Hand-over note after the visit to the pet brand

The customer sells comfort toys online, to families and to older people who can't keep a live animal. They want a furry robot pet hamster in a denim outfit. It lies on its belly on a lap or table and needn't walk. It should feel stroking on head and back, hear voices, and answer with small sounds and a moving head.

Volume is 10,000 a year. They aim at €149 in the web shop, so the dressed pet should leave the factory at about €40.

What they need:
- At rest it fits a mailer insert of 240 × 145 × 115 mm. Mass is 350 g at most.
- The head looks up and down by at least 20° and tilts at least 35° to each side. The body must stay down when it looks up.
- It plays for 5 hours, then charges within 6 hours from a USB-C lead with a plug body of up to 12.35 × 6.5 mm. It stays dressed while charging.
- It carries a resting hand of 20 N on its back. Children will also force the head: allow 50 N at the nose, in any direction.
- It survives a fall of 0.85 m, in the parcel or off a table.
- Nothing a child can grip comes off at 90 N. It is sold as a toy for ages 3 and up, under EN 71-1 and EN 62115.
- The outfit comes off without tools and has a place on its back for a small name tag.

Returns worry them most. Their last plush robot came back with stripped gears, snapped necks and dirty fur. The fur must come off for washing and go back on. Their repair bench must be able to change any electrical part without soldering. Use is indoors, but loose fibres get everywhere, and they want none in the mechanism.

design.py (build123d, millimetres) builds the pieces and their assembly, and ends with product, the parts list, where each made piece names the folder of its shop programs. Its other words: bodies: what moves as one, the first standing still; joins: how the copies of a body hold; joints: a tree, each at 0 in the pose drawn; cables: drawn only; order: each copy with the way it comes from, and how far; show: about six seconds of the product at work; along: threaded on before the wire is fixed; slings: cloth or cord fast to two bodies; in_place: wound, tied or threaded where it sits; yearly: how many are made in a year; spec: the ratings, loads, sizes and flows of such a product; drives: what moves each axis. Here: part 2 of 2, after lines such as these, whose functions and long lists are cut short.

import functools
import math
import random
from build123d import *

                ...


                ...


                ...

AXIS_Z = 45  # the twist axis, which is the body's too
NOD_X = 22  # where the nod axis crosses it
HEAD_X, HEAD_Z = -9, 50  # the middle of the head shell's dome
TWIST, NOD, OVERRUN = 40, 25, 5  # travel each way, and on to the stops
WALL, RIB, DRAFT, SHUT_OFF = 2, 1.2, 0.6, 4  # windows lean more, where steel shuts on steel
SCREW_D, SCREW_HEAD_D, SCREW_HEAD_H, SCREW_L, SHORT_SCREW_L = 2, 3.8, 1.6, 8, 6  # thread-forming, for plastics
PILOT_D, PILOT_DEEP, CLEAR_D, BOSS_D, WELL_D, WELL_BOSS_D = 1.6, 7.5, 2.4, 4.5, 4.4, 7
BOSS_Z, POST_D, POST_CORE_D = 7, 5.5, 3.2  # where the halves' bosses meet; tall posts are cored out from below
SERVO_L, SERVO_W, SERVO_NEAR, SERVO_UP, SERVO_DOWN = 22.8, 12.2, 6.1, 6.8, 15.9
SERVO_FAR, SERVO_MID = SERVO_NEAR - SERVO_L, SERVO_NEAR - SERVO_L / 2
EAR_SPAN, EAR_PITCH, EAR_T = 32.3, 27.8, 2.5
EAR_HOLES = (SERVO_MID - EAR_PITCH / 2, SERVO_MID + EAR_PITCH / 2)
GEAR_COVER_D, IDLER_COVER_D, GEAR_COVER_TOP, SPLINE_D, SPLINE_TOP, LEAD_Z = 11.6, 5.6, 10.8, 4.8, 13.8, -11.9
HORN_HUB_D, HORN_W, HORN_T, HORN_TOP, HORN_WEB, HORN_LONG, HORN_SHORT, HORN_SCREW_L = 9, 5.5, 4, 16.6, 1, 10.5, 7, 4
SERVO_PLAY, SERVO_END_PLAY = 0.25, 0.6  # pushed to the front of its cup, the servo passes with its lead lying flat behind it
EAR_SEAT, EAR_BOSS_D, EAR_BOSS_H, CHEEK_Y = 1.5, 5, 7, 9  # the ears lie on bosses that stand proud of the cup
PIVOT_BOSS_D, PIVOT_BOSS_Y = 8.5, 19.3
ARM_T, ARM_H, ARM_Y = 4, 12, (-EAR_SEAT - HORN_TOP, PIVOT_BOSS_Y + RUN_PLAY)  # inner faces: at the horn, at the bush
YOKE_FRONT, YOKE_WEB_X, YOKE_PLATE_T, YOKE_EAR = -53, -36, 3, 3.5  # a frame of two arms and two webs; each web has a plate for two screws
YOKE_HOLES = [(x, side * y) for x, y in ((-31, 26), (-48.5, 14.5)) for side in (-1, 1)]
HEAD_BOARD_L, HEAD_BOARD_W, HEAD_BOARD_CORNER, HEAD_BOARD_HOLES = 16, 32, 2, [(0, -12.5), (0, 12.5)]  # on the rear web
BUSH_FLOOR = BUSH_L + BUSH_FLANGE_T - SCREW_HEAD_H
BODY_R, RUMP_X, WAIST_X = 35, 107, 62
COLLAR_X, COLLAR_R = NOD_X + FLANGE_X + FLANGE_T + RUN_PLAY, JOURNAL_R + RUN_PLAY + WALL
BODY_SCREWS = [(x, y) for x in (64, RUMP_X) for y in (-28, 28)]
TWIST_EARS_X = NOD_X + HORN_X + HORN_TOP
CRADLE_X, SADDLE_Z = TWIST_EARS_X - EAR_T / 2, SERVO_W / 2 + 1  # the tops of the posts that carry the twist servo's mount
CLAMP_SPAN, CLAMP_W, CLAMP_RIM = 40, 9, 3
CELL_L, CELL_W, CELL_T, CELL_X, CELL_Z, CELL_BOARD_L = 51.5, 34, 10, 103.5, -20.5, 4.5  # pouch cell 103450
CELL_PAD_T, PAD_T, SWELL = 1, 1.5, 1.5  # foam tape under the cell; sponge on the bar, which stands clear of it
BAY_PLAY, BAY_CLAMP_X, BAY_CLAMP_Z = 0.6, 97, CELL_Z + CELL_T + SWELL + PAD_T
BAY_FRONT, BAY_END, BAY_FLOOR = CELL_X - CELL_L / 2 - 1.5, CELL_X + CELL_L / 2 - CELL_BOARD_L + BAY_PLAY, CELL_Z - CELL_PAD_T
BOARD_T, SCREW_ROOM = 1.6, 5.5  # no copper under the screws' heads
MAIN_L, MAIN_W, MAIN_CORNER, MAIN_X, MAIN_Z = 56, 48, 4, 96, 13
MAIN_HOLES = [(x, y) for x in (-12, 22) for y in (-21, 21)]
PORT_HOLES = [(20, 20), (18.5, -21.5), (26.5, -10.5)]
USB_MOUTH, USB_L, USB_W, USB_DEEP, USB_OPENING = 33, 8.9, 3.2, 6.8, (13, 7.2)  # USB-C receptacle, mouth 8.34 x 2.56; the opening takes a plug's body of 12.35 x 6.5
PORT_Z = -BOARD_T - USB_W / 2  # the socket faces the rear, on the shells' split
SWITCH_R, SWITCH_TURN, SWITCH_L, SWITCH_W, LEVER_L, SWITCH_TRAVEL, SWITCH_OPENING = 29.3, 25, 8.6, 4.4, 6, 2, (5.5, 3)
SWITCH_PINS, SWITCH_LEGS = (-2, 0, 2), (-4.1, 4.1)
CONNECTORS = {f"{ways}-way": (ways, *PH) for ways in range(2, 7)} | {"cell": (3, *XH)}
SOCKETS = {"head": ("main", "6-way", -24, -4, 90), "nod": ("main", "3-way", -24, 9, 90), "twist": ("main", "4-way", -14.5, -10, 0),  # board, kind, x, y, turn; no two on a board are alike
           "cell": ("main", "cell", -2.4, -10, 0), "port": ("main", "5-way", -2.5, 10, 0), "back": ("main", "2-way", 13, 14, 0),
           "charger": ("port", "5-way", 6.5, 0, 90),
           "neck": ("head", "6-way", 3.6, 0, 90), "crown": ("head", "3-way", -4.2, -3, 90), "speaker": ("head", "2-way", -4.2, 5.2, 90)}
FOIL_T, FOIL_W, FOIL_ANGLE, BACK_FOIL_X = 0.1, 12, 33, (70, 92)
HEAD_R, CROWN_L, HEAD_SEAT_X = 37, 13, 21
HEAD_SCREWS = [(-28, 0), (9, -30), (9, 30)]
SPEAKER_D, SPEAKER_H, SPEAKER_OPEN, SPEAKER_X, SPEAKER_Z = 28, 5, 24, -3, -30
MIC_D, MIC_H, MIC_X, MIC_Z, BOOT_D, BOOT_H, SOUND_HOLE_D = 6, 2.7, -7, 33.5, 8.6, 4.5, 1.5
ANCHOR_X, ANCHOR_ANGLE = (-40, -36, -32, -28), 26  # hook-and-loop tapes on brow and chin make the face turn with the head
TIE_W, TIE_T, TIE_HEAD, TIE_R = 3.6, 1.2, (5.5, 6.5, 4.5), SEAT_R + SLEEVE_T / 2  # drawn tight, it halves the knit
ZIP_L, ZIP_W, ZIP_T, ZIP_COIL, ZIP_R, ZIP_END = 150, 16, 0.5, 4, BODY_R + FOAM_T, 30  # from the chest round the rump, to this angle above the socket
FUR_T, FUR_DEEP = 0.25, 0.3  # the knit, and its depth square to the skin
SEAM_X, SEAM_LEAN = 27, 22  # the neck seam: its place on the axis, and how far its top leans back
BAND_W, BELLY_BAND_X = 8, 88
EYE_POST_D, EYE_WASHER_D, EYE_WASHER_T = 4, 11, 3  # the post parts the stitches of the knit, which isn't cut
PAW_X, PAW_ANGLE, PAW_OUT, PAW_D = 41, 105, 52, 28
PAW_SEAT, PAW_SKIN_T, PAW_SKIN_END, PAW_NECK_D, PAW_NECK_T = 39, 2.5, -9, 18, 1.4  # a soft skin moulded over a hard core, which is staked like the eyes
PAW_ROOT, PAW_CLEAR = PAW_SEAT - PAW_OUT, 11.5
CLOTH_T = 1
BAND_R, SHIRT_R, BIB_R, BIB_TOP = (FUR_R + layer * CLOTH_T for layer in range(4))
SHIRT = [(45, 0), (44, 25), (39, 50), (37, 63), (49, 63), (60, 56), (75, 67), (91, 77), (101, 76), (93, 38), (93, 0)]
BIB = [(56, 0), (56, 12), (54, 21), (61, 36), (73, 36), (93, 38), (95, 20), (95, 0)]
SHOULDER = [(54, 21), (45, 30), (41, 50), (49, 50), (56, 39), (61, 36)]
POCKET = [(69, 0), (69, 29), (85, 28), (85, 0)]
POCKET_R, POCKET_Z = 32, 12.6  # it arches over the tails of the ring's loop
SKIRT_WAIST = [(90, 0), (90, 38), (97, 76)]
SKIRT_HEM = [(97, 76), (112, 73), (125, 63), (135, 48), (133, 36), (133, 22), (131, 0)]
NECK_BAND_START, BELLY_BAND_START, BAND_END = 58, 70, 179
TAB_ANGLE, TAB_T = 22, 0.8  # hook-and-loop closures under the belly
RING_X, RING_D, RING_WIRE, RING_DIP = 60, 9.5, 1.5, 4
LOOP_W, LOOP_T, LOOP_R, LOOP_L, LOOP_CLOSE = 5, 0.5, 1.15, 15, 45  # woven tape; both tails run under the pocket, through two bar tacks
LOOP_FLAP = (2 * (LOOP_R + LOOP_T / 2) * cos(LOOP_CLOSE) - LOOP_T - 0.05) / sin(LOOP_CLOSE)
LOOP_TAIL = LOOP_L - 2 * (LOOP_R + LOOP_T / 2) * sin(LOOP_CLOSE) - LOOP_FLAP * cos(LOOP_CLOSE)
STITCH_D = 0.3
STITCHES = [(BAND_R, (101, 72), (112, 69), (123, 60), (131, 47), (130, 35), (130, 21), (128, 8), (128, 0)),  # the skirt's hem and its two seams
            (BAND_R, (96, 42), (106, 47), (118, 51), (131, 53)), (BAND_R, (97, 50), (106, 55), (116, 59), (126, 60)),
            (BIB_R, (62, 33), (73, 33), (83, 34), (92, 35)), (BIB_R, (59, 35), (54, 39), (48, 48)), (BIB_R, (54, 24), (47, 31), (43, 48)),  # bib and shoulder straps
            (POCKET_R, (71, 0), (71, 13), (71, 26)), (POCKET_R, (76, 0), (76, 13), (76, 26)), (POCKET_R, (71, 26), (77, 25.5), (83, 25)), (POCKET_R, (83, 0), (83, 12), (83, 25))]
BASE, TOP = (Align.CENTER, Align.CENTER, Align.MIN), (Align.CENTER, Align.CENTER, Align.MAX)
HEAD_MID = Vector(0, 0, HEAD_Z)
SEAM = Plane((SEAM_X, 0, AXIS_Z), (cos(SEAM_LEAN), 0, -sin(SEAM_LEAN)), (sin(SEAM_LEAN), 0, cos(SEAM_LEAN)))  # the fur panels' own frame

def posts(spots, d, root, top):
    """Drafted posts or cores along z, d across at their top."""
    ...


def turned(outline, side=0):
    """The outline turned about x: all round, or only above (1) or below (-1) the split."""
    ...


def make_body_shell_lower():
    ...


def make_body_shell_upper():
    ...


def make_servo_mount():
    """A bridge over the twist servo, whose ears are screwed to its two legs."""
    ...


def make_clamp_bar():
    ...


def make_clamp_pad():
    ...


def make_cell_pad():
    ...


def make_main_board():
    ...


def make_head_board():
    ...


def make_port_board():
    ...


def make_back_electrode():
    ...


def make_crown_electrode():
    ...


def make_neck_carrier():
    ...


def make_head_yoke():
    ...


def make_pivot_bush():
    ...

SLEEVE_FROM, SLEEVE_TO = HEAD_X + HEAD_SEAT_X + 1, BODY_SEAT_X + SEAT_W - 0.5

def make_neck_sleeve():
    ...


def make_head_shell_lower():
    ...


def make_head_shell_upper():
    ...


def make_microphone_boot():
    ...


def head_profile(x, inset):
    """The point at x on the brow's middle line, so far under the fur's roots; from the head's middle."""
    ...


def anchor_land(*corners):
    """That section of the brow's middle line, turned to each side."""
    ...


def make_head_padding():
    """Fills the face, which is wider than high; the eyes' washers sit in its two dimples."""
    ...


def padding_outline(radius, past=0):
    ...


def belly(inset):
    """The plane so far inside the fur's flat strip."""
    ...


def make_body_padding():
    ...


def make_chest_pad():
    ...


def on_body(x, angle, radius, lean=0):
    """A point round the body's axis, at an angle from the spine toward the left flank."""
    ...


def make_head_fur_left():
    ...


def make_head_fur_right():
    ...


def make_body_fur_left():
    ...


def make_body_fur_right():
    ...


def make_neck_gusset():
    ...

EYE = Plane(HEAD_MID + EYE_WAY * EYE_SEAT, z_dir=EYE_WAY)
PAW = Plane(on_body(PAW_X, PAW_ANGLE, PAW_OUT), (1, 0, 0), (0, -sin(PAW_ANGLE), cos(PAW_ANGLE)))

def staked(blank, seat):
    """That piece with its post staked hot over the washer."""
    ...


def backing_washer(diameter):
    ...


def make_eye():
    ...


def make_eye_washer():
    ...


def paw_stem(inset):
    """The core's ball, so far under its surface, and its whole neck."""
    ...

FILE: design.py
def paw_room():
    with BuildPart() as room:
        add(paw_stem(WALL))
        add(posts([(0, 0)], PAW_NECK_D - 2 * PAW_NECK_T - 0.5, PAW_ROOT - 1, PAW_D / 2), mode=Mode.INTERSECT)
    return room.part


def paw_core_blank(post_l):
    with BuildPart() as core:
        add(paw_stem(0))
        add(paw_room(), mode=Mode.SUBTRACT)
        add(posts([(0, 0)], EYE_POST_D, PAW_D / 2 - PAW_SKIN_T - 1, PAW_ROOT))
        with Locations((0, 0, PAW_ROOT)):
            Cylinder(EYE_POST_D / 2, post_l, align=TOP)
        chamfer(core.faces().sort_by(Axis.Z)[0].edges(), 0.4)
    return core.part


def make_paw_core():
    return staked(paw_core_blank, PAW_ROOT)


def make_paw_washer():
    return backing_washer(PAW_NECK_D)


def make_paw():
    with BuildPart() as paw:
        Sphere(PAW_D / 2)
        split(bisect_by=Plane.XY.offset(PAW_SKIN_END))
        add(paw_stem(0), mode=Mode.SUBTRACT)
    return paw.part


# ================= outfit
def pattern(*runs, hem=None, whole=False):
    """A cloth's outline in x and angle; whole: with its other side."""
    with BuildSketch() as flat:
        with BuildLine():
            for run in runs:
                Polyline(*run)
            if hem:
                Spline(*hem, *[(x, -angle) for x, angle in hem[-2::-1]])
            if whole:
                for run in runs:
                    Polyline(*[(x, -angle) for x, angle in run])
        make_face()
    return flat.sketch.face()


def neck_band(side):
    edges = [[(SEAM_X + shift + tan(SEAM_LEAN) * BAND_R * cos(angle), side * angle) for angle in (*range(NECK_BAND_START, BAND_END, 20)[:-1], BAND_END)] for shift in (0.3, BAND_W + 0.3)]
    with BuildSketch() as flat:
        with BuildLine():
            for edge in edges:
                Spline(*edge)
            for end in (0, -1):
                Line(edges[0][end], edges[1][end])
        make_face()
    return flat.sketch.face()


CLOTHS = {"shirt": (lambda: pattern(SHIRT, whole=True), SHIRT_R), "bib": (lambda: pattern(BIB, whole=True), BIB_R), "pocket": (lambda: pattern(POCKET, whole=True), POCKET_R),
          "skirt": (lambda: pattern(SKIRT_WAIST, hem=SKIRT_HEM, whole=True), BAND_R),
          "shoulder_strap_left": (lambda: pattern(SHOULDER + SHOULDER[:1]), BIB_R), "shoulder_strap_right": (lambda: pattern([(x, -angle) for x, angle in SHOULDER + SHOULDER[:1]]), BIB_R),
          "neck_band_left": (lambda: neck_band(1), BAND_R), "neck_band_right": (lambda: neck_band(-1), BAND_R),
          "belly_band": (lambda: pattern([(-BAND_W / 2, BELLY_BAND_START), (-BAND_W / 2, BAND_END), (BAND_W / 2, BAND_END), (BAND_W / 2, BELLY_BAND_START), (-BAND_W / 2, BELLY_BAND_START)]), BAND_R)}


def cloth(name):
    """That pattern, laid round the body's axis."""
    outline, radius = CLOTHS[name][0](), CLOTHS[name][1]
    def laid(x, angle): return Vector(x, -radius * sin(angle), radius * cos(angle))
    mid = outline.bounding_box().center().Y
    drum = Face.revolve(Edge.make_line(laid(-10, mid - 170), laid(150, mid - 170)), 340, Axis.X)
    rim = Wire([Edge.make_spline([laid((edge @ (k / 60)).X, (edge @ (k / 60)).Y) for k in range(61)]) for edge in outline.edges()])
    with BuildPart() as piece:
        thicken(min((drum.split_by_perimeter(rim, keep) for keep in (Keep.INSIDE, Keep.OUTSIDE)), key=lambda face: face.area), CLOTH_T, normal_override=laid(0, mid))
    return piece.part


def make_shirt():
    return cloth("shirt")


def make_bib():
    return cloth("bib")


def make_pocket():
    return cloth("pocket")


def make_skirt():
    return cloth("skirt")


def make_shoulder_strap_left():
    return cloth("shoulder_strap_left")


def make_shoulder_strap_right():
    return cloth("shoulder_strap_right")


def make_neck_band_left():
    return cloth("neck_band_left")


def make_neck_band_right():
    return cloth("neck_band_right")


def make_belly_band():
    return cloth("belly_band")


def make_ring_loop():
    middle, turn = LOOP_R + LOOP_T / 2, 180 + LOOP_CLOSE
    with BuildPart() as loop:
        with BuildSketch(Plane.XZ):
            with BuildLine():
                Line((LOOP_L, -middle), (0, -middle))
                fold = JernArc((0, -middle), (-1, 0), middle, -turn)
                flap = PolarLine(fold @ 1, LOOP_FLAP, direction=fold % 1)
                knee = JernArc(flap @ 1, flap % 1, middle, LOOP_CLOSE)
                PolarLine(knee @ 1, LOOP_TAIL, 0)
            trace(line_width=LOOP_T)
        extrude(amount=LOOP_W / 2, both=True)
    return loop.part


def make_ring():
    with BuildPart() as ring:
        Torus(RING_D / 2, RING_WIRE / 2)
    return ring.part


# ================= bought parts
def make_servo_case():
    with BuildPart() as case:
        with Locations((SERVO_MID, 0, SERVO_UP)):
            Box(SERVO_L, SERVO_W, SERVO_UP + SERVO_DOWN, align=TOP)
        fillet(case.edges().filter_by(Axis.Z), 0.6)
        with BuildSketch():
            with Locations((SERVO_MID, 0)):
                RectangleRounded(EAR_SPAN, SERVO_W, 1)
                with GridLocations(EAR_PITCH, 0, 2, 1):
                    Circle(SCREW_D / 2 + 0.05, mode=Mode.SUBTRACT)
        extrude(amount=EAR_T)
        with BuildSketch(Plane.XY.offset(SERVO_UP)):
            Circle(GEAR_COVER_D / 2)
            with Locations((-GEAR_COVER_D / 2 - 0.8, 0)):
                Circle(IDLER_COVER_D / 2)
        extrude(amount=GEAR_COVER_TOP - SERVO_UP)
        with Locations((0, 0, GEAR_COVER_TOP)):
            Hole(SPLINE_D / 2 + 0.2, 2)
        with Locations((SERVO_NEAR, 0, LEAD_Z)):
            Box(3, 4, 1.7, mode=Mode.SUBTRACT)  # where the lead comes out
    return case.part


def make_servo_output():
    with BuildPart() as output:  # its 21 teeth are left plain
        with Locations((0, 0, SPLINE_TOP)):
            Cylinder(SPLINE_D / 2, SPLINE_TOP - GEAR_COVER_TOP + 2, align=TOP)
            Hole(SCREW_D / 2, HORN_SCREW_L)
    return output.part


def make_servo_horn():
    with BuildPart() as horn:
        with BuildSketch(Plane.XY.offset(HORN_TOP)):
            SlotCenterToCenter(2 * HORN_SHORT, HORN_W)
            SlotCenterToCenter(2 * HORN_LONG, HORN_W, rotation=90)
            with GridLocations(2 * HORN_SHORT, 0, 2, 1):
                Circle(PILOT_D / 2, mode=Mode.SUBTRACT)
            with GridLocations(0, 2 * HORN_LONG, 1, 2):
                Circle(CLEAR_D / 2, mode=Mode.SUBTRACT)
        extrude(amount=-HORN_T)
        with Locations((0, 0, HORN_TOP)):
            Cylinder(HORN_HUB_D / 2, HORN_TOP - GEAR_COVER_TOP - 0.5, align=TOP)  # holds the spring that slips
            CounterBoreHole(CLEAR_D / 2, WELL_D / 2, HORN_TOP - SPLINE_TOP - HORN_WEB)
        with Locations((0, 0, SPLINE_TOP)):
            Cylinder(SPLINE_D / 2, HORN_T, align=TOP, mode=Mode.SUBTRACT)
    return horn.part


def screw(length, head_d=SCREW_HEAD_D):
    with BuildPart() as part:
        Cylinder(head_d / 2, SCREW_HEAD_H, align=BASE)
        fillet(part.edges().sort_by(Axis.Z)[-1], 0.7)
        with Locations((0, 0, SCREW_HEAD_H), Location((0, 0, SCREW_HEAD_H), 90)):
            Box(2, 0.5, 1, align=TOP, mode=Mode.SUBTRACT)
        Cylinder(SCREW_D / 2, length, align=TOP)
        chamfer(part.faces().sort_by(Axis.Z)[0].edges(), 0.3)
    return part.part


def make_screw():
    return screw(SCREW_L)


def make_short_screw():
    return screw(SHORT_SCREW_L)


def make_horn_screw():
    return screw(HORN_SCREW_L, 4)


def make_cell():
    with BuildPart() as cell:
        with Locations((-CELL_BOARD_L / 2, 0)):
            Box(CELL_L - CELL_BOARD_L, CELL_W, CELL_T, align=BASE)
        fillet(cell.edges().filter_by(Axis.X), 3)
        with Locations(((CELL_L - CELL_BOARD_L) / 2, 0, CELL_T / 2)):
            Box(CELL_BOARD_L, CELL_W - 1.5, 3.6)  # protection board under tape
    return cell.part


def make_speaker():
    with BuildPart() as speaker:
        with BuildSketch(Plane.XZ):
            Polygon((0, -1.5), (5, -2), (SPEAKER_OPEN / 2, -0.6), (SPEAKER_OPEN / 2, 0), (SPEAKER_D / 2, 0), (SPEAKER_D / 2, -1.1), (11.7, -1.1), (11.4, -3.1), (6.75, -3.1), (6.75, -SPEAKER_H), (0, -SPEAKER_H), align=None)
        revolve()
        with Locations((9, 0, -3.1)):
            Box(3.5, 5, 0.6, align=TOP)  # terminals
    return speaker.part


def make_microphone():
    with BuildPart() as capsule:
        Cylinder(MIC_D / 2, MIC_H, align=BASE)
        fillet(capsule.edges().sort_by(Axis.Z)[-1], 0.25)
        with GridLocations(2.2, 0, 2, 1):
            Cylinder(0.65, 0.2, align=TOP)  # solder pads
    return capsule.part


def socket(kind):
    ways, pitch, ends, wide, high, _, offset, _ = CONNECTORS[kind]
    with BuildPart() as header:
        with Locations((0, offset)):
            Box((ways - 1) * pitch + ends, wide, high, align=BASE)
            with Locations((0, 0, 1.8)):
                Box((ways - 1) * pitch + ends - 1, wide - 1, high, align=BASE, mode=Mode.SUBTRACT)
        with Locations((0, offset + wide / 2, 1.8)):
            Box(1.4, 2, high, align=BASE, mode=Mode.SUBTRACT)  # keyway
        with GridLocations(pitch, 0, ways, 1):
            Box(0.5, 0.5, 3.4, align=TOP)
    return header.part


def plug(kind):
    ways, pitch, ends, wide, _, mated, offset, _ = CONNECTORS[kind]
    with BuildPart() as housing:
        with Locations((0, offset, 1.8)):
            Box((ways - 1) * pitch + ends - 1, wide - 1, mated - 1.8, align=BASE)
            with Locations((0, wide / 2 - 0.5)):
                Box(1.2, 1, mated - 1.8, align=BASE)  # key
    return housing.part


def make_usb_socket():
    with BuildPart() as usb:
        with BuildSketch(Plane.YZ):
            SlotOverall(USB_L, USB_W)
        extrude(amount=-USB_DEEP)
        with BuildSketch(Plane.YZ):
            SlotOverall(8.34, 2.56)
            Rectangle(6.7, 0.7, mode=Mode.SUBTRACT)
        extrude(amount=-6.2, mode=Mode.SUBTRACT)
    return usb.part


def make_switch_body():
    with BuildPart() as body:
        Box(SWITCH_W, SWITCH_L, SWITCH_W, align=BASE)
        with Locations((SWITCH_W / 2, 0, SWITCH_W / 2)):
            Box(2, 2.2 + SWITCH_TRAVEL, 1.7, mode=Mode.SUBTRACT)
        with Locations(*[(0, y) for y in SWITCH_PINS]):
            Box(0.4, 0.6, 3.2, align=TOP)
        with Locations(*[(0, y) for y in SWITCH_LEGS]):
            Box(1.1, 0.3, 3, align=TOP)
    return body.part


def make_switch_lever():
    with BuildPart() as lever:
        with Locations((SWITCH_W / 2 + LEVER_L, -SWITCH_TRAVEL / 2, SWITCH_W / 2)):
            Box(LEVER_L + 0.95, 2, 1.5, align=(Align.MAX, Align.CENTER, Align.CENTER))
    return lever.part


def make_cable_tie():
    with BuildPart() as tie:
        Cylinder(TIE_R + TIE_T, TIE_W)
        with Locations((0, TIE_R + TIE_T / 2, 0)):
            Box(TIE_HEAD[1], TIE_HEAD[2], TIE_HEAD[0], align=(Align.CENTER, Align.MIN, Align.CENTER))
        Hole(TIE_R)
    return tie.part


def zip_strip(wide, thick):
    """A strip inside the fur, along the belly and up the rump."""
    def lining(inset): return turned(padding_outline(ZIP_R - inset, WAIST_X)).split(belly(inset))

    start = RUMP_X + math.radians(90 + ZIP_END) * ZIP_R - ZIP_L
    with BuildPart() as strip:
        add(lining(FUR_DEEP) - lining(FUR_DEEP + thick))
        with Locations((start, 0, ZIP_R * sin(ZIP_END))):
            Box(ZIP_L, wide, 2 * ZIP_R, align=(Align.MIN, Align.CENTER, Align.MAX), mode=Mode.INTERSECT)
    return strip.part


def make_zip():
    with BuildPart() as zipper:  # shut; drawn 60 down, the slider is past the socket and the switch, and drawn to the chest it lets the fur come off
        add([zip_strip(ZIP_W, ZIP_T), zip_strip(ZIP_COIL, 3 * ZIP_T)])
        with Locations(Pos(RUMP_X, 0) * Rot(0, 98 - ZIP_END, 0) * Pos(0, 0, ZIP_R - FUR_DEEP - 0.2)):
            Box(9, 7, 2, align=TOP)  # slider
            Box(2, 1.2, 2.3, align=BASE)  # its eye stands out through the seam
            with Locations((3.5, 0, 1.5)):
                Box(9, 1.4, 0.8, align=BASE)  # puller, hidden in the pile
    return zipper.part


def anchor(inset):
    with BuildPart() as strip:
        add(anchor_land(*[head_profile(x, inset + TAB_T) for x in ANCHOR_X], *[head_profile(x, inset) for x in ANCHOR_X[::-1]]))
    return strip.part


def make_face_loop_tape():
    return anchor(FUR_DEEP)


def make_face_hook_tape():
    return anchor(FUR_DEEP + TAB_T)


def tape(radius, start, angle):
    with BuildPart() as strip:
        with BuildSketch(Plane.XZ.rotated((start, 0, 0))):
            with Locations((0, -radius)):
                Rectangle(BAND_W - 2, TAB_T, align=(Align.CENTER, Align.MAX))
        revolve(axis=Axis.X, revolution_arc=angle)
    return strip.part


def make_loop_tape():
    return tape(SHIRT_R, 2, TAB_ANGLE - 2)


def make_hook_tape():
    with BuildPart() as hooks:
        add([tape(SHIRT_R, -TAB_ANGLE, TAB_ANGLE - 2), tape(SHIRT_R + TAB_T, -6, TAB_ANGLE + 6)])
    return hooks.part


# ================= places
BODY, NECK, HEAD = Pos(0, 0, AXIS_Z), Pos(NOD_X, 0, AXIS_Z), Pos(HEAD_X, 0, HEAD_Z)
TWIST_SERVO = Plane((TWIST_EARS_X, 0, AXIS_Z), (0, -1, 0), (-1, 0, 0)).location
NOD_SERVO = NECK * Plane.XZ.offset(EAR_SEAT).location
PIVOT = NECK * Pos(0, PIVOT_BOSS_Y, 0) * Rot(-90, 0, 0)
MOUNT, CLAMP = BODY * Pos(CRADLE_X, -SERVO_MID, SADDLE_Z), BODY * Pos(BAY_CLAMP_X, 0, BAY_CLAMP_Z)  # over the twist servo, over the cell
MAIN = BODY * Pos(MAIN_X, 0, MAIN_Z)
PORT, HEAD_BOARD = BODY * Pos(RUMP_X, 0, PORT_Z), NECK * Pos(YOKE_WEB_X, 0, ARM_H / 2)
SWITCH_AT = PORT * Rot(0, 0, SWITCH_TURN) * Pos(SWITCH_R, 0, BOARD_T)
UPWARD = Rot(180, 0, 0)
SPEAKER = HEAD * Pos(SPEAKER_X, 0, SPEAKER_Z) * UPWARD
MICROPHONE = HEAD * Pos(MIC_X, 0, MIC_Z - 1 - MIC_H)
RING_Z = AXIS_Z + BIB_TOP + LOOP_T + LOOP_R
TABS_X = (SEAM_X + 0.3 + BAND_W / 2 - tan(SEAM_LEAN) * BAND_R * cos(TAB_ANGLE / 2), BELLY_BAND_X + BAND_W / 2)


def both_sides(plane):
    (x, y, z), (u, v, w) = plane.origin, plane.z_dir
    return [Plane((x, side * y, z), z_dir=(u, side * v, w)).location for side in (1, -1)]


def seat(name):
    board, _, x, y, turn = SOCKETS[name]
    return {"main": MAIN, "port": PORT, "head": HEAD_BOARD}[board] * Location((x, y, BOARD_T), turn)


def sockets(kind):
    return [name for name, row in SOCKETS.items() if row[1] == kind]


if __name__ == "__main__":
    long_screw, short_screw, horn_screw = make_screw(), make_short_screw(), make_horn_screw()
    servo_case, servo_output, servo_horn = make_servo_case(), make_servo_output(), make_servo_horn()
    back_electrode, cable_tie, eye, eye_washer, paw = make_back_electrode(), make_cable_tie(), make_eye(), make_eye_washer(), make_paw()
    belly_band, loop_tape, hook_tape = make_belly_band(), make_loop_tape(), make_hook_tape()
    paw_core, paw_washer, face_loop_tape, face_hook_tape = make_paw_core(), make_paw_washer(), make_face_loop_tape(), make_face_hook_tape()
    assembly = Compound(children=[
        BODY * make_body_shell_lower(),  # Body shell lower-1
        BODY * make_body_shell_upper(),  # Body shell upper-1
        *[BODY * Pos(x, y, BOSS_Z - WALL) * UPWARD * long_screw for x, y in BODY_SCREWS],  # Body screw
        *[place * servo_case for place in (TWIST_SERVO, NOD_SERVO)],  # Servo
        *[place * servo_output for place in (TWIST_SERVO, NOD_SERVO)],  # Servo output
        *[place * servo_horn for place in (TWIST_SERVO, NOD_SERVO)],  # Overload horn
        *[place * Pos(0, 0, SPLINE_TOP + HORN_WEB) * horn_screw for place in (TWIST_SERVO, NOD_SERVO)],  # Horn screw
        MOUNT * make_servo_mount(),  # Servo mount-1
        CLAMP * Pos(0, 0, -PAD_T) * make_clamp_pad(),  # Clamp pad-1
        CLAMP * make_clamp_bar(),  # Clamp bar-1
        *[place * Pos(0, side * CLAMP_SPAN / 2, WALL) * long_screw for place in (MOUNT, CLAMP) for side in (-1, 1)],  # Clamp screw
        BODY * Pos(CELL_X - CELL_BOARD_L / 2, 0, BAY_FLOOR) * make_cell_pad(),  # Cell pad-1
        BODY * Pos(CELL_X, 0, CELL_Z) * make_cell(),  # Cell-1
        MAIN * make_main_board(),  # Main board-1
        *[MAIN * Pos(x, y, BOARD_T) * short_screw for x, y in MAIN_HOLES],  # Board screw
        *[HEAD_BOARD * Pos(x, y, BOARD_T) * short_screw for x, y in HEAD_BOARD_HOLES],  # Board screw
        HEAD_BOARD * make_head_board(),  # Head board-1
        *[seat(name) * socket("2-way") for name in sockets("2-way")],  # Socket 2-way
        *[seat(name) * socket("3-way") for name in sockets("3-way")],  # Socket 3-way
        *[seat(name) * socket("4-way") for name in sockets("4-way")],  # Socket 4-way
        *[seat(name) * socket("5-way") for name in sockets("5-way")],  # Socket 5-way
        *[seat(name) * socket("6-way") for name in sockets("6-way")],  # Socket 6-way
        *[seat(name) * socket("cell") for name in sockets("cell")],  # Socket cell
        *[seat(name) * plug("2-way") for name in sockets("2-way")],  # Plug 2-way
        *[seat(name) * plug("3-way") for name in sockets("3-way")],  # Plug 3-way
        *[seat(name) * plug("4-way") for name in sockets("4-way")],  # Plug 4-way
        *[seat(name) * plug("5-way") for name in sockets("5-way")],  # Plug 5-way
        *[seat(name) * plug("6-way") for name in sockets("6-way")],  # Plug 6-way
        *[seat(name) * plug("cell") for name in sockets("cell")],  # Plug cell
        PORT * make_port_board(),  # Port board-1
        *[PORT * Pos(x, y, BOARD_T) * short_screw for x, y in PORT_HOLES],  # Port screw
        BODY * Pos(RUMP_X + USB_MOUTH, 0, 0) * make_usb_socket(),  # USB-C socket-1
        SWITCH_AT * make_switch_body(),  # Power switch-1
        SWITCH_AT * make_switch_lever(),  # Power switch lever-1
        *[BODY * Pos(x, 0, 0) * back_electrode for x in BACK_FOIL_X],  # Back electrode
        NECK * make_neck_carrier(),  # Neck carrier-1
        *[TWIST_SERVO * Pos(0, y, HORN_TOP - HORN_T) * UPWARD * long_screw for y in (-HORN_LONG, HORN_LONG)],  # Carrier screw
        *[NOD_SERVO * Pos(x, 0, EAR_T) * long_screw for x in EAR_HOLES],  # Servo screw
        *[TWIST_SERVO * Pos(x, 0, 0) * UPWARD * long_screw for x in EAR_HOLES],  # Mount screw
        PIVOT * make_pivot_bush(),  # Pivot bush-1
        PIVOT * Pos(0, 0, BUSH_FLOOR) * long_screw,  # Pivot screw-1
        NECK * make_head_yoke(),  # Head yoke-1
        *[NOD_SERVO * Pos(x, 0, HORN_TOP + ARM_T) * long_screw for x in (-HORN_SHORT, HORN_SHORT)],  # Arm screw
        *[NECK * Pos(x, y, YOKE_PLATE_T / 2) * long_screw for x, y in YOKE_HOLES],  # Yoke screw
        HEAD * make_head_shell_lower(),  # Head shell lower-1
        HEAD * make_head_shell_upper(),  # Head shell upper-1
        *[HEAD * Pos(x, y, BOSS_Z - WALL) * UPWARD * long_screw for x, y in HEAD_SCREWS],  # Head screw
        SPEAKER * make_speaker(),  # Speaker-1
        HEAD * Pos(MIC_X, 0, MIC_Z) * make_microphone_boot(),  # Microphone boot-1
        MICROPHONE * make_microphone(),  # Microphone-1
        HEAD * make_crown_electrode(),  # Crown electrode-1
        BODY * make_neck_sleeve(),  # Neck sleeve-1
        *[Pos(x, 0, z) * Rot(0, 90, 0) * cable_tie for x, z in ((SLEEVE_FROM + TIE_W / 2 + 0.3, HEAD_Z), (SLEEVE_TO - TIE_W / 2 - 0.8, AXIS_Z))],  # Sleeve tie
        Pos(HEAD_MID) * make_head_padding(),  # Head padding-1
        *[Pos(HEAD_MID) * Rot(turn, 0, 0) * face_hook_tape for turn in (0, 180)],  # Face hook tape
        *[Pos(HEAD_MID) * Rot(turn, 0, 0) * face_loop_tape for turn in (0, 180)],  # Face loop tape
        SEAM.location * make_neck_gusset(),  # Neck gusset-1
        BODY * make_body_padding(),  # Body padding-1
        BODY * make_chest_pad(),  # Chest pad-1
        SEAM.location * make_head_fur_left(),  # Head fur left-1
        SEAM.location * make_head_fur_right(),  # Head fur right-1
        SEAM.location * make_body_fur_left(),  # Body fur left-1
        SEAM.location * make_body_fur_right(),  # Body fur right-1
        *[place * eye for place in both_sides(EYE)],  # Eye
        *[place * Pos(0, 0, -FUR_DEEP) * eye_washer for place in both_sides(EYE)],  # Eye washer
        *[place * paw for place in both_sides(PAW)],  # Paw
        *[place * paw_core for place in both_sides(PAW)],  # Paw core
        *[place * Pos(0, 0, PAW_ROOT - FUR_DEEP) * paw_washer for place in both_sides(PAW)],  # Paw washer
        BODY * make_zip(),  # Belly zip-1
        BODY * make_shirt(),  # Gingham shirt-1
        BODY * make_bib(),  # Denim bib-1
        BODY * Pos(0, 0, POCKET_Z) * make_pocket(),  # Denim pocket-1
        BODY * make_skirt(),  # Denim skirt-1
        BODY * make_shoulder_strap_left(),  # Shoulder strap left-1
        BODY * make_shoulder_strap_right(),  # Shoulder strap right-1
        BODY * make_neck_band_left(),  # Neck band left-1
        BODY * make_neck_band_right(),  # Neck band right-1
        *[BODY * Pos(TABS_X[1], 0, 0) * Rot(0, 0, turn) * belly_band for turn in (0, 180)],  # Belly band
        *[BODY * Pos(x, 0, 0) * loop_tape for x in TABS_X],  # Loop tape
        *[BODY * Pos(x, 0, 0) * hook_tape for x in TABS_X],  # Hook tape
        Pos(RING_X + RING_D / 2 - 0.38, 0, RING_Z) * make_ring_loop(),  # Ring loop-1
        Pos(RING_X + RING_D / 2, 0, RING_Z) * Rot(0, -RING_DIP, 0) * Pos(-RING_D / 2, 0, 0) * make_ring(),  # Ring-1
    ])


def copies(name, count):
    return [f"{name}-{n}" for n in range(1, count + 1)]


def made(name, material, finish, **more):
    return {name: {"folder": name.lower().replace(" ", "_"), "material": material, "finish": finish, **more}}


def bought(name, what, material, finish, grams, **more):
    return {name: {"bought": what, "material": material, "finish": finish, "grams": grams, **more}}


def put(names, way, travel):
    return {"put": [names] if isinstance(names, str) else names, "from": list(way), "travel": travel}


def group(name, first, *steps):
    return {"group": name, "steps": [{"put": [first] if isinstance(first, str) else first}, *steps]}


def cable(d, finish, points, start, end):
    """A cable through (body, point) after (body, point), which leaves along start and arrives along end."""
    ways = [start, *((b - a).normalized() + (c - b).normalized() for (_, a), (_, b), (_, c) in zip(points, points[1:], points[2:])), end]
    return {"d": d, "finish": finish, "through": [[body, list(point), list(Vector(way).normalized())] for (body, point), way in zip(points, ways)]}


def plug_top(name, first=0, wires=0):
    """Where so many wires enter that plug, from its first contact on; with none, its middle."""
    ways, pitch, _, _, _, mated, offset, _ = CONNECTORS[SOCKETS[name][1]]
    return Plane(seat(name) * Pos((first + ((wires or ways) - ways) / 2) * pitch, offset, mated)), pitch


def lead(colours, d, start, apart, name, first, *stretches):
    """Wires side by side, from terminals that lie so far apart to a socket's contacts from the first on; a stretch is a body and its points."""
    top, pitch = plug_top(name, first, len(colours))
    points = [(body, Vector(point)) for body, *run in stretches for point in run] + [(stretches[-1][0], top.origin)]
    sides = [top.x_dir * pitch]
    for (_, a), (_, b) in zip(points[-3::-1], points[::-1]):
        way = (b - a).normalized()
        sides.insert(0, (sides[0] - way * sides[0].dot(way)).normalized() * d)
    sides.insert(0, Vector(apart) * math.copysign(1, sides[0].dot(Vector(apart))))
    return [cable(d, f"{colour} pvc", [(body, point + side * (k - (len(colours) - 1) / 2)) for (body, point), side in zip(points, sides)], start, DOWN) for k, colour in enumerate(colours)]


def harness(colours, d, source, name, first_stretch, *stretches):
    """A lead with a plug at each end."""
    (top, pitch), (body, *run) = plug_top(source), first_stretch
    return lead(colours, d, UP, top.x_dir * pitch, name, 0, (body, top.origin, *run), *stretches)


def on_board(part, board):
    """The sockets or plugs on that board, by their copies' names."""
    return [connector(part, name) for name, row in SOCKETS.items() if row[0] == board]


def connector(part, name):
    kind = SOCKETS[name][1]
    return f"{part} {kind}-{sockets(kind).index(name) + 1}"

def stitches(radius, *run):
    """A row of pale topstitching on each side of the outfit."""
    lift = Vector(0, 0, POCKET_Z if radius == POCKET_R else 0)
    rows = [[("body", on_body(x, side * angle, radius + CLOTH_T + STITCH_D / 2) + lift) for x, angle in run] for side in (1, -1)]
    return [cable(STITCH_D, "#c9d2e0 cotton thread", row, row[1][1] - row[0][1], row[-1][1] - row[-2][1]) for row in rows]


def on_foil(x, angle, radius, z):
    return (x + FOIL_W / 2, -(radius - WALL - FOIL_T) * sin(angle), z + (radius - WALL - FOIL_T) * cos(angle))


UP, DOWN, FRONT, REAR, LEFT, RIGHT = (0, 0, 1), (0, 0, -1), (-1, 0, 0), (1, 0, 0), (0, -1, 0), (0, 1, 0)
FUR, DENIM, CREAM, SHELL = "#737376 fabric", "#1f3a6e fabric", "#e6dcc0 fabric", "white plastic"
SERVO = "hobby servo micro 13 g, metal gears, potentiometer, 0.18 N m"
SERVO_WIRES = ("brown", "red", "orange")
SWITCH = "slide switch SPDT, 8.6 x 4.4, 2 mm travel, lever 6, right angle"
HOOK_AND_LOOP, FACE_TAPE = "hook-and-loop tape 6 mm, sew-on", "hook-and-loop tape 16 mm, adhesive hooks, sew-on loops"
HEAD_BOARD_SCREWS = copies("Board screw", len(MAIN_HOLES + HEAD_BOARD_HOLES))[len(MAIN_HOLES):]
EYE_WAYS, PAW_WAYS = ([list(Plane(place).z_dir) for place in both_sides(plane)] for plane in (EYE, PAW))

product = {
    "name": "Furry robot pet hamster in a denim outfit",
    "yearly": 10000,
    "pieces": {
        **made("Body shell lower", "ABS", SHELL), **made("Body shell upper", "ABS", SHELL),
        **made("Head shell lower", "ABS", SHELL), **made("Head shell upper", "ABS", SHELL),
        **made("Servo mount", "ABS", SHELL), **made("Clamp bar", "ABS", SHELL), **made("Neck carrier", "acetal (POM)", "black plastic"),
        **made("Head yoke", "PA6", "#d9d2bd plastic"), **made("Pivot bush", "acetal (POM)", "black plastic"),
        **made("Microphone boot", "silicone", "grey rubber"), **made("Clamp pad", "foam", "black foam"), **made("Cell pad", "foam", "black foam"),
        **made("Main board", "FR4", "green"), **made("Port board", "FR4", "green"), **made("Head board", "FR4", "green"),
        **made("Back electrode", "copper", "copper", flexible=True), **made("Crown electrode", "copper", "copper", flexible=True),
        **made("Neck sleeve", "fabric", "#2c2c2e fabric"), **made("Neck gusset", "fabric", FUR),
        **made("Head padding", "foam", "#d8cf9e foam"), **made("Body padding", "foam", "#d8cf9e foam"), **made("Chest pad", "foam", "#d8cf9e foam"),
        **made("Head fur left", "fabric", FUR), **made("Head fur right", "fabric", FUR),
        **made("Body fur left", "fabric", FUR), **made("Body fur right", "fabric", FUR),
        **made("Eye", "ABS", "gloss black plastic", set=True), **made("Eye washer", "PA6", "#d9d2bd plastic"),
        **made("Paw", "TPE", "#6a6c6c rubber"), **made("Paw core", "ABS", "#6a6c6c plastic", set=True), **made("Paw washer", "PA6", "#d9d2bd plastic"),
        **made("Gingham shirt", "fabric", "#d0303c fabric"), **made("Denim bib", "fabric", DENIM),
        **made("Denim pocket", "fabric", DENIM), **made("Denim skirt", "fabric", DENIM),
        **made("Shoulder strap left", "fabric", DENIM), **made("Shoulder strap right", "fabric", DENIM),
        **made("Neck band left", "fabric", CREAM), **made("Neck band right", "fabric", CREAM), **made("Belly band", "fabric", CREAM),
        **made("Ring loop", "fabric", DENIM), **bought("Ring", "welded round ring 8 x 1.5, nickel-plated steel", "steel", "nickel", 0.41),
        **bought("Servo", SERVO, "pa6, glass-filled", "#2b2b6e plastic", 12.7),
        **bought("Servo output", SERVO, "brass", "brass", 0.69, threads=[{"male": False, "d": SCREW_D, "pitch": 0.4, "from": [0, 0, SPLINE_TOP], "to": [0, 0, SPLINE_TOP - HORN_SCREW_L]}]),
        **bought("Overload horn", "servo saver cross horn, 21 teeth, slips at 0.25 N m", "pom", "white plastic", 1.2),
        **bought("Cell", "lithium polymer pouch cell 103450, 3.7 V, 1.8 Ah, with 4 A protection board and thermistor", "foil pouch, lithium polymer", "silver foil", 35),
        **bought("Speaker", "mylar-cone speaker, 28 mm, 8 ohm, 0.5 W", "zinc steel", "zinc steel", 5.5),
        **bought("Microphone", "electret microphone, 6 mm, -42 dB", "aluminium", "aluminium", 0.25),
        **bought("USB-C socket", "USB-C receptacle, right angle, 6 contacts, 3 A", "stainless steel", "stainless steel", 0.8),
        **bought("Power switch", SWITCH, "zinc steel", "zinc steel", 0.37), **bought("Power switch lever", SWITCH, "pom", "black plastic", 0.04),
        **{name: piece for kind, (ways, pitch, *_) in CONNECTORS.items() for part in ("Socket", "Plug")
           for name, piece in bought(f"{part} {kind}", f"JST XH connector, {ways} ways, keyed, 3 A" if kind == "cell" else f"JST PH connector, {ways} ways, keyed, 2 A", "pa66", "white plastic", round(0.015 * ways * pitch ** 2, 2)).items()},
        **bought("Sleeve tie", "cable tie 3.6 x 300, nylon, 180 N", "pa66", "natural white nylon", 1.1, flexible=True),
        **bought("Belly zip", "nylon coil zip no. 3, concealed, 150 mm, closed end", "fabric", "#55555a fabric", 2.5),
        **bought("Loop tape", HOOK_AND_LOOP, "fabric", CREAM, 0.05), **bought("Hook tape", HOOK_AND_LOOP, "fabric", CREAM, 0.1),
        **bought("Face loop tape", FACE_TAPE, "fabric", CREAM, 0.15), **bought("Face hook tape", FACE_TAPE, "fabric", CREAM, 0.2),
        **{f"{name} screw": {"bought": f"TAPPING 2x{SCREW_L}"} for name in ("Body", "Head", "Clamp", "Carrier", "Servo", "Mount", "Pivot", "Arm", "Yoke")},
        **{f"{name} screw": {"bought": f"TAPPING 2x{SHORT_SCREW_L}"} for name in ("Board", "Port")},
        "Horn screw": {"bought": f"ISO7045 M2x{HORN_SCREW_L}"},  # with a locking patch
    },
    "bodies": {
        "body": ["Body shell lower-1"],
        "neck": ["Neck carrier-1", "Servo output-1", "Overload horn-1", "Horn screw-1", *copies("Carrier screw", 2), "Servo-2", *copies("Servo screw", 2), "Pivot bush-1", "Pivot screw-1"],
        "head": ["Head yoke-1", "Servo output-2", "Overload horn-2", "Horn screw-2", *copies("Arm screw", 2), *copies("Yoke screw", 4),
                 "Head board-1", *HEAD_BOARD_SCREWS, *on_board("Socket", "head"), *on_board("Plug", "head"), *copies("Face hook tape", 2), *copies("Face loop tape", 2),
                 "Head shell lower-1", "Head shell upper-1", *copies("Head screw", 3), "Speaker-1", "Microphone boot-1", "Microphone-1", "Crown electrode-1",
                 "Sleeve tie-1", "Head padding-1", "Head fur left-1", "Head fur right-1", *copies("Eye", 2), *copies("Eye washer", 2)],
        "switch": ["Power switch lever-1"],
    },
    "joins": [
        *[[f"Overload horn-{n}", f"Servo output-{n}", "press"] for n in (1, 2)],  # pushed on a spline and held by the horn screw
        ["Clamp pad-1", "Clamp bar-1", "glue"],  # self-adhesive
        ["Cell pad-1", "Body shell lower-1", "glue"], ["Cell-1", "Cell pad-1", "glue"],  # foam tape, sticky on both sides
        *[[name, f"{board.title()} board-1", "solder"] for board in ("main", "port", "head") for name in on_board("Socket", board)],
        ["USB-C socket-1", "Port board-1", "solder"], ["Power switch-1", "Port board-1", "solder"],
        *[[name, "Body shell upper-1", "glue"] for name in copies("Back electrode", 2)], ["Crown electrode-1", "Head shell upper-1", "glue"],
        ["Speaker-1", "Head shell lower-1", "glue"], ["Microphone boot-1", "Head shell upper-1", "press"], ["Microphone-1", "Microphone boot-1", "press"],
        *[[name, "Neck sleeve-1", "tie"] for name in copies("Sleeve tie", 2)], ["Sleeve tie-1", "Head shell lower-1", "tie"], ["Sleeve tie-2", "Body shell lower-1", "tie"],
        ["Head padding-1", "Head shell upper-1", "glue"], ["Body padding-1", "Body shell upper-1", "glue"],  # stretched on over a strip of tape, which peels off for repair
        ["Chest pad-1", "Body padding-1", "glue"],
        *[pair for n in (1, 2) for pair in (
            [f"Eye-{n}", f"Eye washer-{n}", "stake"], [f"Paw-{n}", f"Paw core-{n}", "overmould"], [f"Paw core-{n}", f"Paw washer-{n}", "stake"], [f"Face hook tape-{n}", "Head padding-1", "glue"])],
        *[[f"{part} fur left-1", f"{part} fur right-1", "sew"] for part in ("Head", "Body")],  # along the zip the body's halves only meet, and are sewn to its tapes
        *[pair + ["sew"] for n, side in ((1, "left"), (2, "right")) for pair in (
            [f"Head fur {side}-1", "Neck gusset-1"], ["Neck gusset-1", f"Body fur {side}-1"], ["Belly zip-1", f"Body fur {side}-1"],
            *[[name, f"Head fur {side}-1"] for name in copies("Face loop tape", 2)],  # they lie on the padding's hook tapes, and hold the face to the head
            [f"Shoulder strap {side}-1", "Gingham shirt-1"], [f"Neck band {side}-1", "Gingham shirt-1"], [f"Belly band-{n}", "Gingham shirt-1"])],
        ["Denim bib-1", "Gingham shirt-1", "sew"], ["Denim skirt-1", "Gingham shirt-1", "sew"], ["Denim pocket-1", "Denim bib-1", "sew"],
        ["Ring loop-1", "Denim bib-1", "sew"],  # bar-tacked through the pocket, both its tails and the bib; the ring is captive, and its swing is left out
        ["Hook tape-1", "Neck band left-1", "sew"], ["Loop tape-1", "Neck band right-1", "sew"], ["Hook tape-2", "Belly band-1", "sew"], ["Loop tape-2", "Belly band-2", "sew"],  # hooks and loops close the bands
    ],
    "joints": [
        {"name": "twist", "type": "hinge", "on": "body", "moves": "neck", "at": [COLLAR_X, 0, AXIS_Z], "axis": [1, 0, 0], "range": [-TWIST, TWIST]},
        {"name": "nod", "type": "hinge", "on": "neck", "moves": "head", "at": [NOD_X, 0, AXIS_Z], "axis": [0, 1, 0], "range": [-NOD, NOD]},
        {"name": "power", "type": "slide", "on": "body", "moves": "switch", "at": list(SWITCH_AT.position), "axis": list(Plane(SWITCH_AT).y_dir), "range": [0, SWITCH_TRAVEL]},
    ],
    "drives": [{"joint": joint, "by": [f"Servo-{n}", f"Servo output-{n}"], "rated": 0.06, "peak": 0.18, "speed": 180} for n, joint in ((1, "twist"), (2, "nod"))],
    "slings": [[name, "head", "body"] for name in ("Neck sleeve-1", "Neck gusset-1", "Head fur left-1", "Head fur right-1")],  # the head's fur is fast at the face, and runs on in the gusset
    # Rails: VBUS, 5 V 0.5 A from the USB-C socket to the 0.45 A charger on the port board, and on to the main board; VBAT, 3.7 V, 3 A from the protected cell, through its own plug and a 3 A resettable fuse;
    # +5V, 1.4 A from the step-up converter, for one servo at stall and the other at work; +3V3, 0.5 A from the regulator to the controller and the sensors. The slide switch enables the regulator.
    # Plugged in, the regulator runs from VBUS, and the controller, which senses it, rests the servos and the speaker: the charger feeds the cell alone.
    # Each servo has its driver and potentiometer inside, on a 3-wire lead (ground, +5V, pulse) that is cut to length and given a keyed plug. A shunt and an amplifier report each one's current.
    # The controller cuts the servos' rail after 0.5 s over 0.45 A, when the cell passes 45 C or falls under 3.6 V, and while the head rests on the floor; a reset by its watchdog cuts it too.
    # It starts the two servos' pulses 10 ms apart, cuts the rail at once when together they pass 1.3 A, and rests a servo whose mean over a minute passes 0.25 A.
    # Speaker: class-D amplifier, 2 wires. Microphone: amplifier and ADC input, 2 wires. Electrodes: touch inputs through 470 ohm, 1 wire each.
    # Speaker, microphone and crown electrode plug into the head board; one harness, with a second ground between microphone and speaker, runs from there through the neck.
    "cables": [
        *lead(SERVO_WIRES, 0.9, REAR, (0, 0, 1), "nod", 0, ("neck", (NOD_SERVO * Pos(SERVO_NEAR - 1.5, 0, LEAD_Z)).position, (32.5, 10.8, 45), (39, 4.5, 45), (48, 2.5, 45)),
              ("body", (55, 17, 47), (59, 18, 59), (64, 13, 69.5), (69, 9.5, 72))),
        *lead(SERVO_WIRES, 0.9, LEFT, (0, 0, 1), "twist", 0, ("body", (TWIST_SERVO * Pos(SERVO_NEAR - 1.5, 0, LEAD_Z)).position, (87.5, -12, 45), (90, -24, 51), (89, -27, 60), (84, -21, 68), (81, -14.5, 71.8))),
        *harness(("green", "grey", "black", "black", "blue", "white"), 0.7, "neck", "head", ("head", (-6, -1, 66), (1, -6, 65), (8, -10.5, 59)),
                 ("neck", (22, -11, 56), (30, -11.5, 52.5), (34.5, -7, 47), (40, -3, 46), (48, -2.5, 46)), ("body", (55, -16, 47), (59, -17, 58), (63, -12, 68.5), (68.5, -5.5, 72.5))),
        *lead(("blue", "white"), 0.8, UP, (0, 2.7, 0), "speaker", 0, ("head", (SPEAKER * Pos(9, 0, -3.7)).position, (-6, 0.5, 28), (-16, 4, 30), (-29, 8, 33), (-35, 9, 44), (-33, 9, 57), (-27, 7, 64), (-21, 5.5, 65))),
        *lead(("grey", "black"), 0.7, DOWN, (2.2, 0, 0), "crown", 1, ("head", (MICROPHONE * Pos(0, 0, -0.2)).position, (-15, -4, 75), (-12, -17, 70), (-19, -22, 63), (-27, -14, 64), (-22, -4, 65.5))),
        *lead(("green",), 0.6, DOWN, REAR, "crown", 0, ("head", on_foil(HEAD_X, 20, HEAD_R, HEAD_Z), (-4, -14, 76), (-9, -22, 67), (-17, -22, 60), (-24, -15, 62), (-20.5, -7, 64.5))),
        *lead(("red", "yellow", "black"), 1.4, REAR, (0, 1.5, 0), "cell", 0,
              ("body", (CELL_X + CELL_L / 2, 0, AXIS_Z + CELL_Z + CELL_T / 2), (134.5, 0, 33.5), (129, -1, 37.6), (114, -9, 37.6), (105, -16, 42), (100, -23, 51), (97, -27.3, 59), (96, -22.5, 67), (94.5, -15.5, 72.8))),
        *harness(("red", "black", "yellow", "white", "orange"), 0.9, "charger", "port", ("body", (110.5, 1, 55), (104, 9, 54), (98, 21, 53), (95, 27, 59), (94, 22, 67.5), (93.5, 13.8, 71.8))),
        *lead(("green",), 0.6, DOWN, REAR, "back", 0, ("body", on_foil(BACK_FOIL_X[0], 0, BODY_R, AXIS_Z), (80, -2, 74.5), (104, -9, 72), (116, -6, 69), (118, 3, 69), (111, 7, 73), (108.3, 11.5, 71.5))),
        *lead(("green",), 0.6, DOWN, REAR, "back", 1, ("body", on_foil(BACK_FOIL_X[1], -15, BODY_R, AXIS_Z), (96, 4, 72), (99, -4, 69), (111, -3, 67), (115, 6, 67), (113, 10.5, 70), (110.6, 12.6, 70.6))),
        *[row for radius, *run in STITCHES for row in stitches(radius, *run)],  # each row of stitches lies on the cloth as one thread
    ],
    "order": [
        {"put": ["Body shell lower-1"]},
        put("Cell pad-1", UP, 40), put("Cell-1", UP, 40),
        group("clamp", "Clamp bar-1", put("Clamp pad-1", DOWN, 10)), put("@clamp", UP, 30),
        group("port", "Port board-1", put(["USB-C socket-1", *on_board("Socket", "port")], UP, 15), put(["Power switch-1", "Power switch lever-1"], UP, 15)),
        put("@port", UP, 30), put(copies("Port screw", 3), UP, 30), put(on_board("Plug", "port"), UP, 10),
        group("twist drive", ["Servo-1", "Servo output-1"], put("Overload horn-1", FRONT, 10), put("Horn screw-1", FRONT, 10)),
        group("junction", "Head board-1", put(on_board("Socket", "head"), UP, 10)),
        group("neck", "Neck carrier-1", {"put": ["Servo-2", "Servo output-2"], "path": [[-SERVO_END_PLAY, 0, 0], [0, -35, 0]]}, put(copies("Servo screw", 2), LEFT, 25),
              put("Overload horn-2", LEFT, 10), put("Horn screw-2", LEFT, 10), put("Head yoke-1", FRONT, 40),
              put("Pivot bush-1", RIGHT, 10), put("Pivot screw-1", RIGHT, 12), put(copies("Arm screw", 2), LEFT, 12),
              put("@junction", UP, 15), put(HEAD_BOARD_SCREWS, UP, 15), put(connector("Plug", "neck"), UP, 10),  # the harness and the nod servo's lead are drawn through the journal now
              put("@twist drive", REAR, 15), put(copies("Carrier screw", 2), REAR, 35), put("Servo mount-1", UP, 25), put(copies("Mount screw", 2), REAR, 30)),
        put("@neck", UP, 45), put(copies("Clamp screw", 4), UP, 35),
        group("board", "Main board-1", put(on_board("Socket", "main"), UP, 10)),
        group("back", "Body shell upper-1", put(copies("Back electrode", 2), DOWN, 40)),
        put("@board", UP, 15), put(copies("Board screw", 4), UP, 20),
        put(on_board("Plug", "main"), UP, 10),  # the back is held over the board, on the slack of its lead; the cell's plug goes in last
        put("@back", UP, 30), put(copies("Body screw", 4), DOWN, 40),
        group("chin", "Head shell lower-1", put("Speaker-1", UP, 40)),
        put("@chin", DOWN, 25), put(copies("Yoke screw", 4), UP, 40), put(connector("Plug", "speaker"), UP, 10),
        group("ear", "Microphone boot-1", put("Microphone-1", DOWN, 8)),
        group("crown", "Head shell upper-1", put("Crown electrode-1", DOWN, 40), put("@ear", DOWN, 40)),
        put(connector("Plug", "crown"), UP, 10),  # with the crown held over it, on the slack of its lead
        put("@crown", UP, 20), put(copies("Head screw", 3), DOWN, 45),
        {"put": ["Neck sleeve-1"], "along": "Body shell lower-1"},
        {"put": copies("Sleeve tie", 2), "in_place": "tied"},
        put("Head padding-1", FRONT, 45), put("Body padding-1", REAR, 90), put("Chest pad-1", DOWN, 20),
        put(copies("Face hook tape", 2), FRONT, 30),
        *[step for n, side in ((1, "left"), (2, "right")) for step in (
            group(f"{side} cheek", f"Head fur {side}-1", put(f"Eye-{n}", EYE_WAYS[n - 1], 15), put(f"Eye washer-{n}", -Vector(EYE_WAYS[n - 1]), 10)),
            group(f"{side} paw", f"Paw core-{n}", {"put": [f"Paw-{n}"], "in_place": "poured"}),  # injected over it, in the mould
            group(f"{side} flank", f"Body fur {side}-1", put(f"@{side} paw", PAW_WAYS[n - 1], 20), put(f"Paw washer-{n}", -Vector(PAW_WAYS[n - 1]), 10)))],
        group("skin", "Neck gusset-1", put("@left cheek", LEFT, 60), put(copies("Face loop tape", 2), RIGHT, 30), put("@right cheek", RIGHT, 60),  # sewn inside out, and turned
              put("@left flank", LEFT, 60), put("Belly zip-1", RIGHT, 30), put("@right flank", RIGHT, 60)),
        {"put": ["@skin"], "along": "Body padding-1"},  # pulled on head first through the open zip; brow and chin are pressed on their tapes
        group("hanger", "Ring-1", {"put": ["Ring loop-1"], "in_place": "threaded"}),
        group("outfit", "Gingham shirt-1", put("Denim skirt-1", DOWN, 45), put("Denim bib-1", UP, 15), put("@hanger", UP, 10), put("Denim pocket-1", UP, 10),
              put(["Shoulder strap left-1", "Shoulder strap right-1"], UP, 20)),
        put("@outfit", UP, 45),
        {"put": ["Neck band left-1", "Neck band right-1", *copies("Belly band", 2)], "in_place": "wound"},  # sewn to the shirt and given their tapes beforehand, then wrapped round the body
        put(copies("Loop tape", 2), DOWN, 10), put(copies("Hook tape", 2), DOWN, 10),
    ],
    "show": [
        {"move": {"nod": 20}, "seconds": 1},
        {"move": {"twist": 28, "nod": 20}, "seconds": 1},
        {"move": {"twist": -28, "nod": 20}, "seconds": 1.4},
        {"move": {"twist": 12, "nod": 8}, "seconds": 0.8},
        {"move": {"twist": 0, "nod": NOD}, "seconds": 0.9},
        {"move": {"nod": 0}, "seconds": 0.9},
    ],
    "spec": {
        "grams": 290,
        "volts": 3.7, "watts": 1.1, "run_hours": 5, "use": "toy", "drop_mm": 850,
        "loads": [{"on": "Body shell upper-1", "newtons": 20, "way": [0, 0, -1]}],  # a resting hand
    },
}
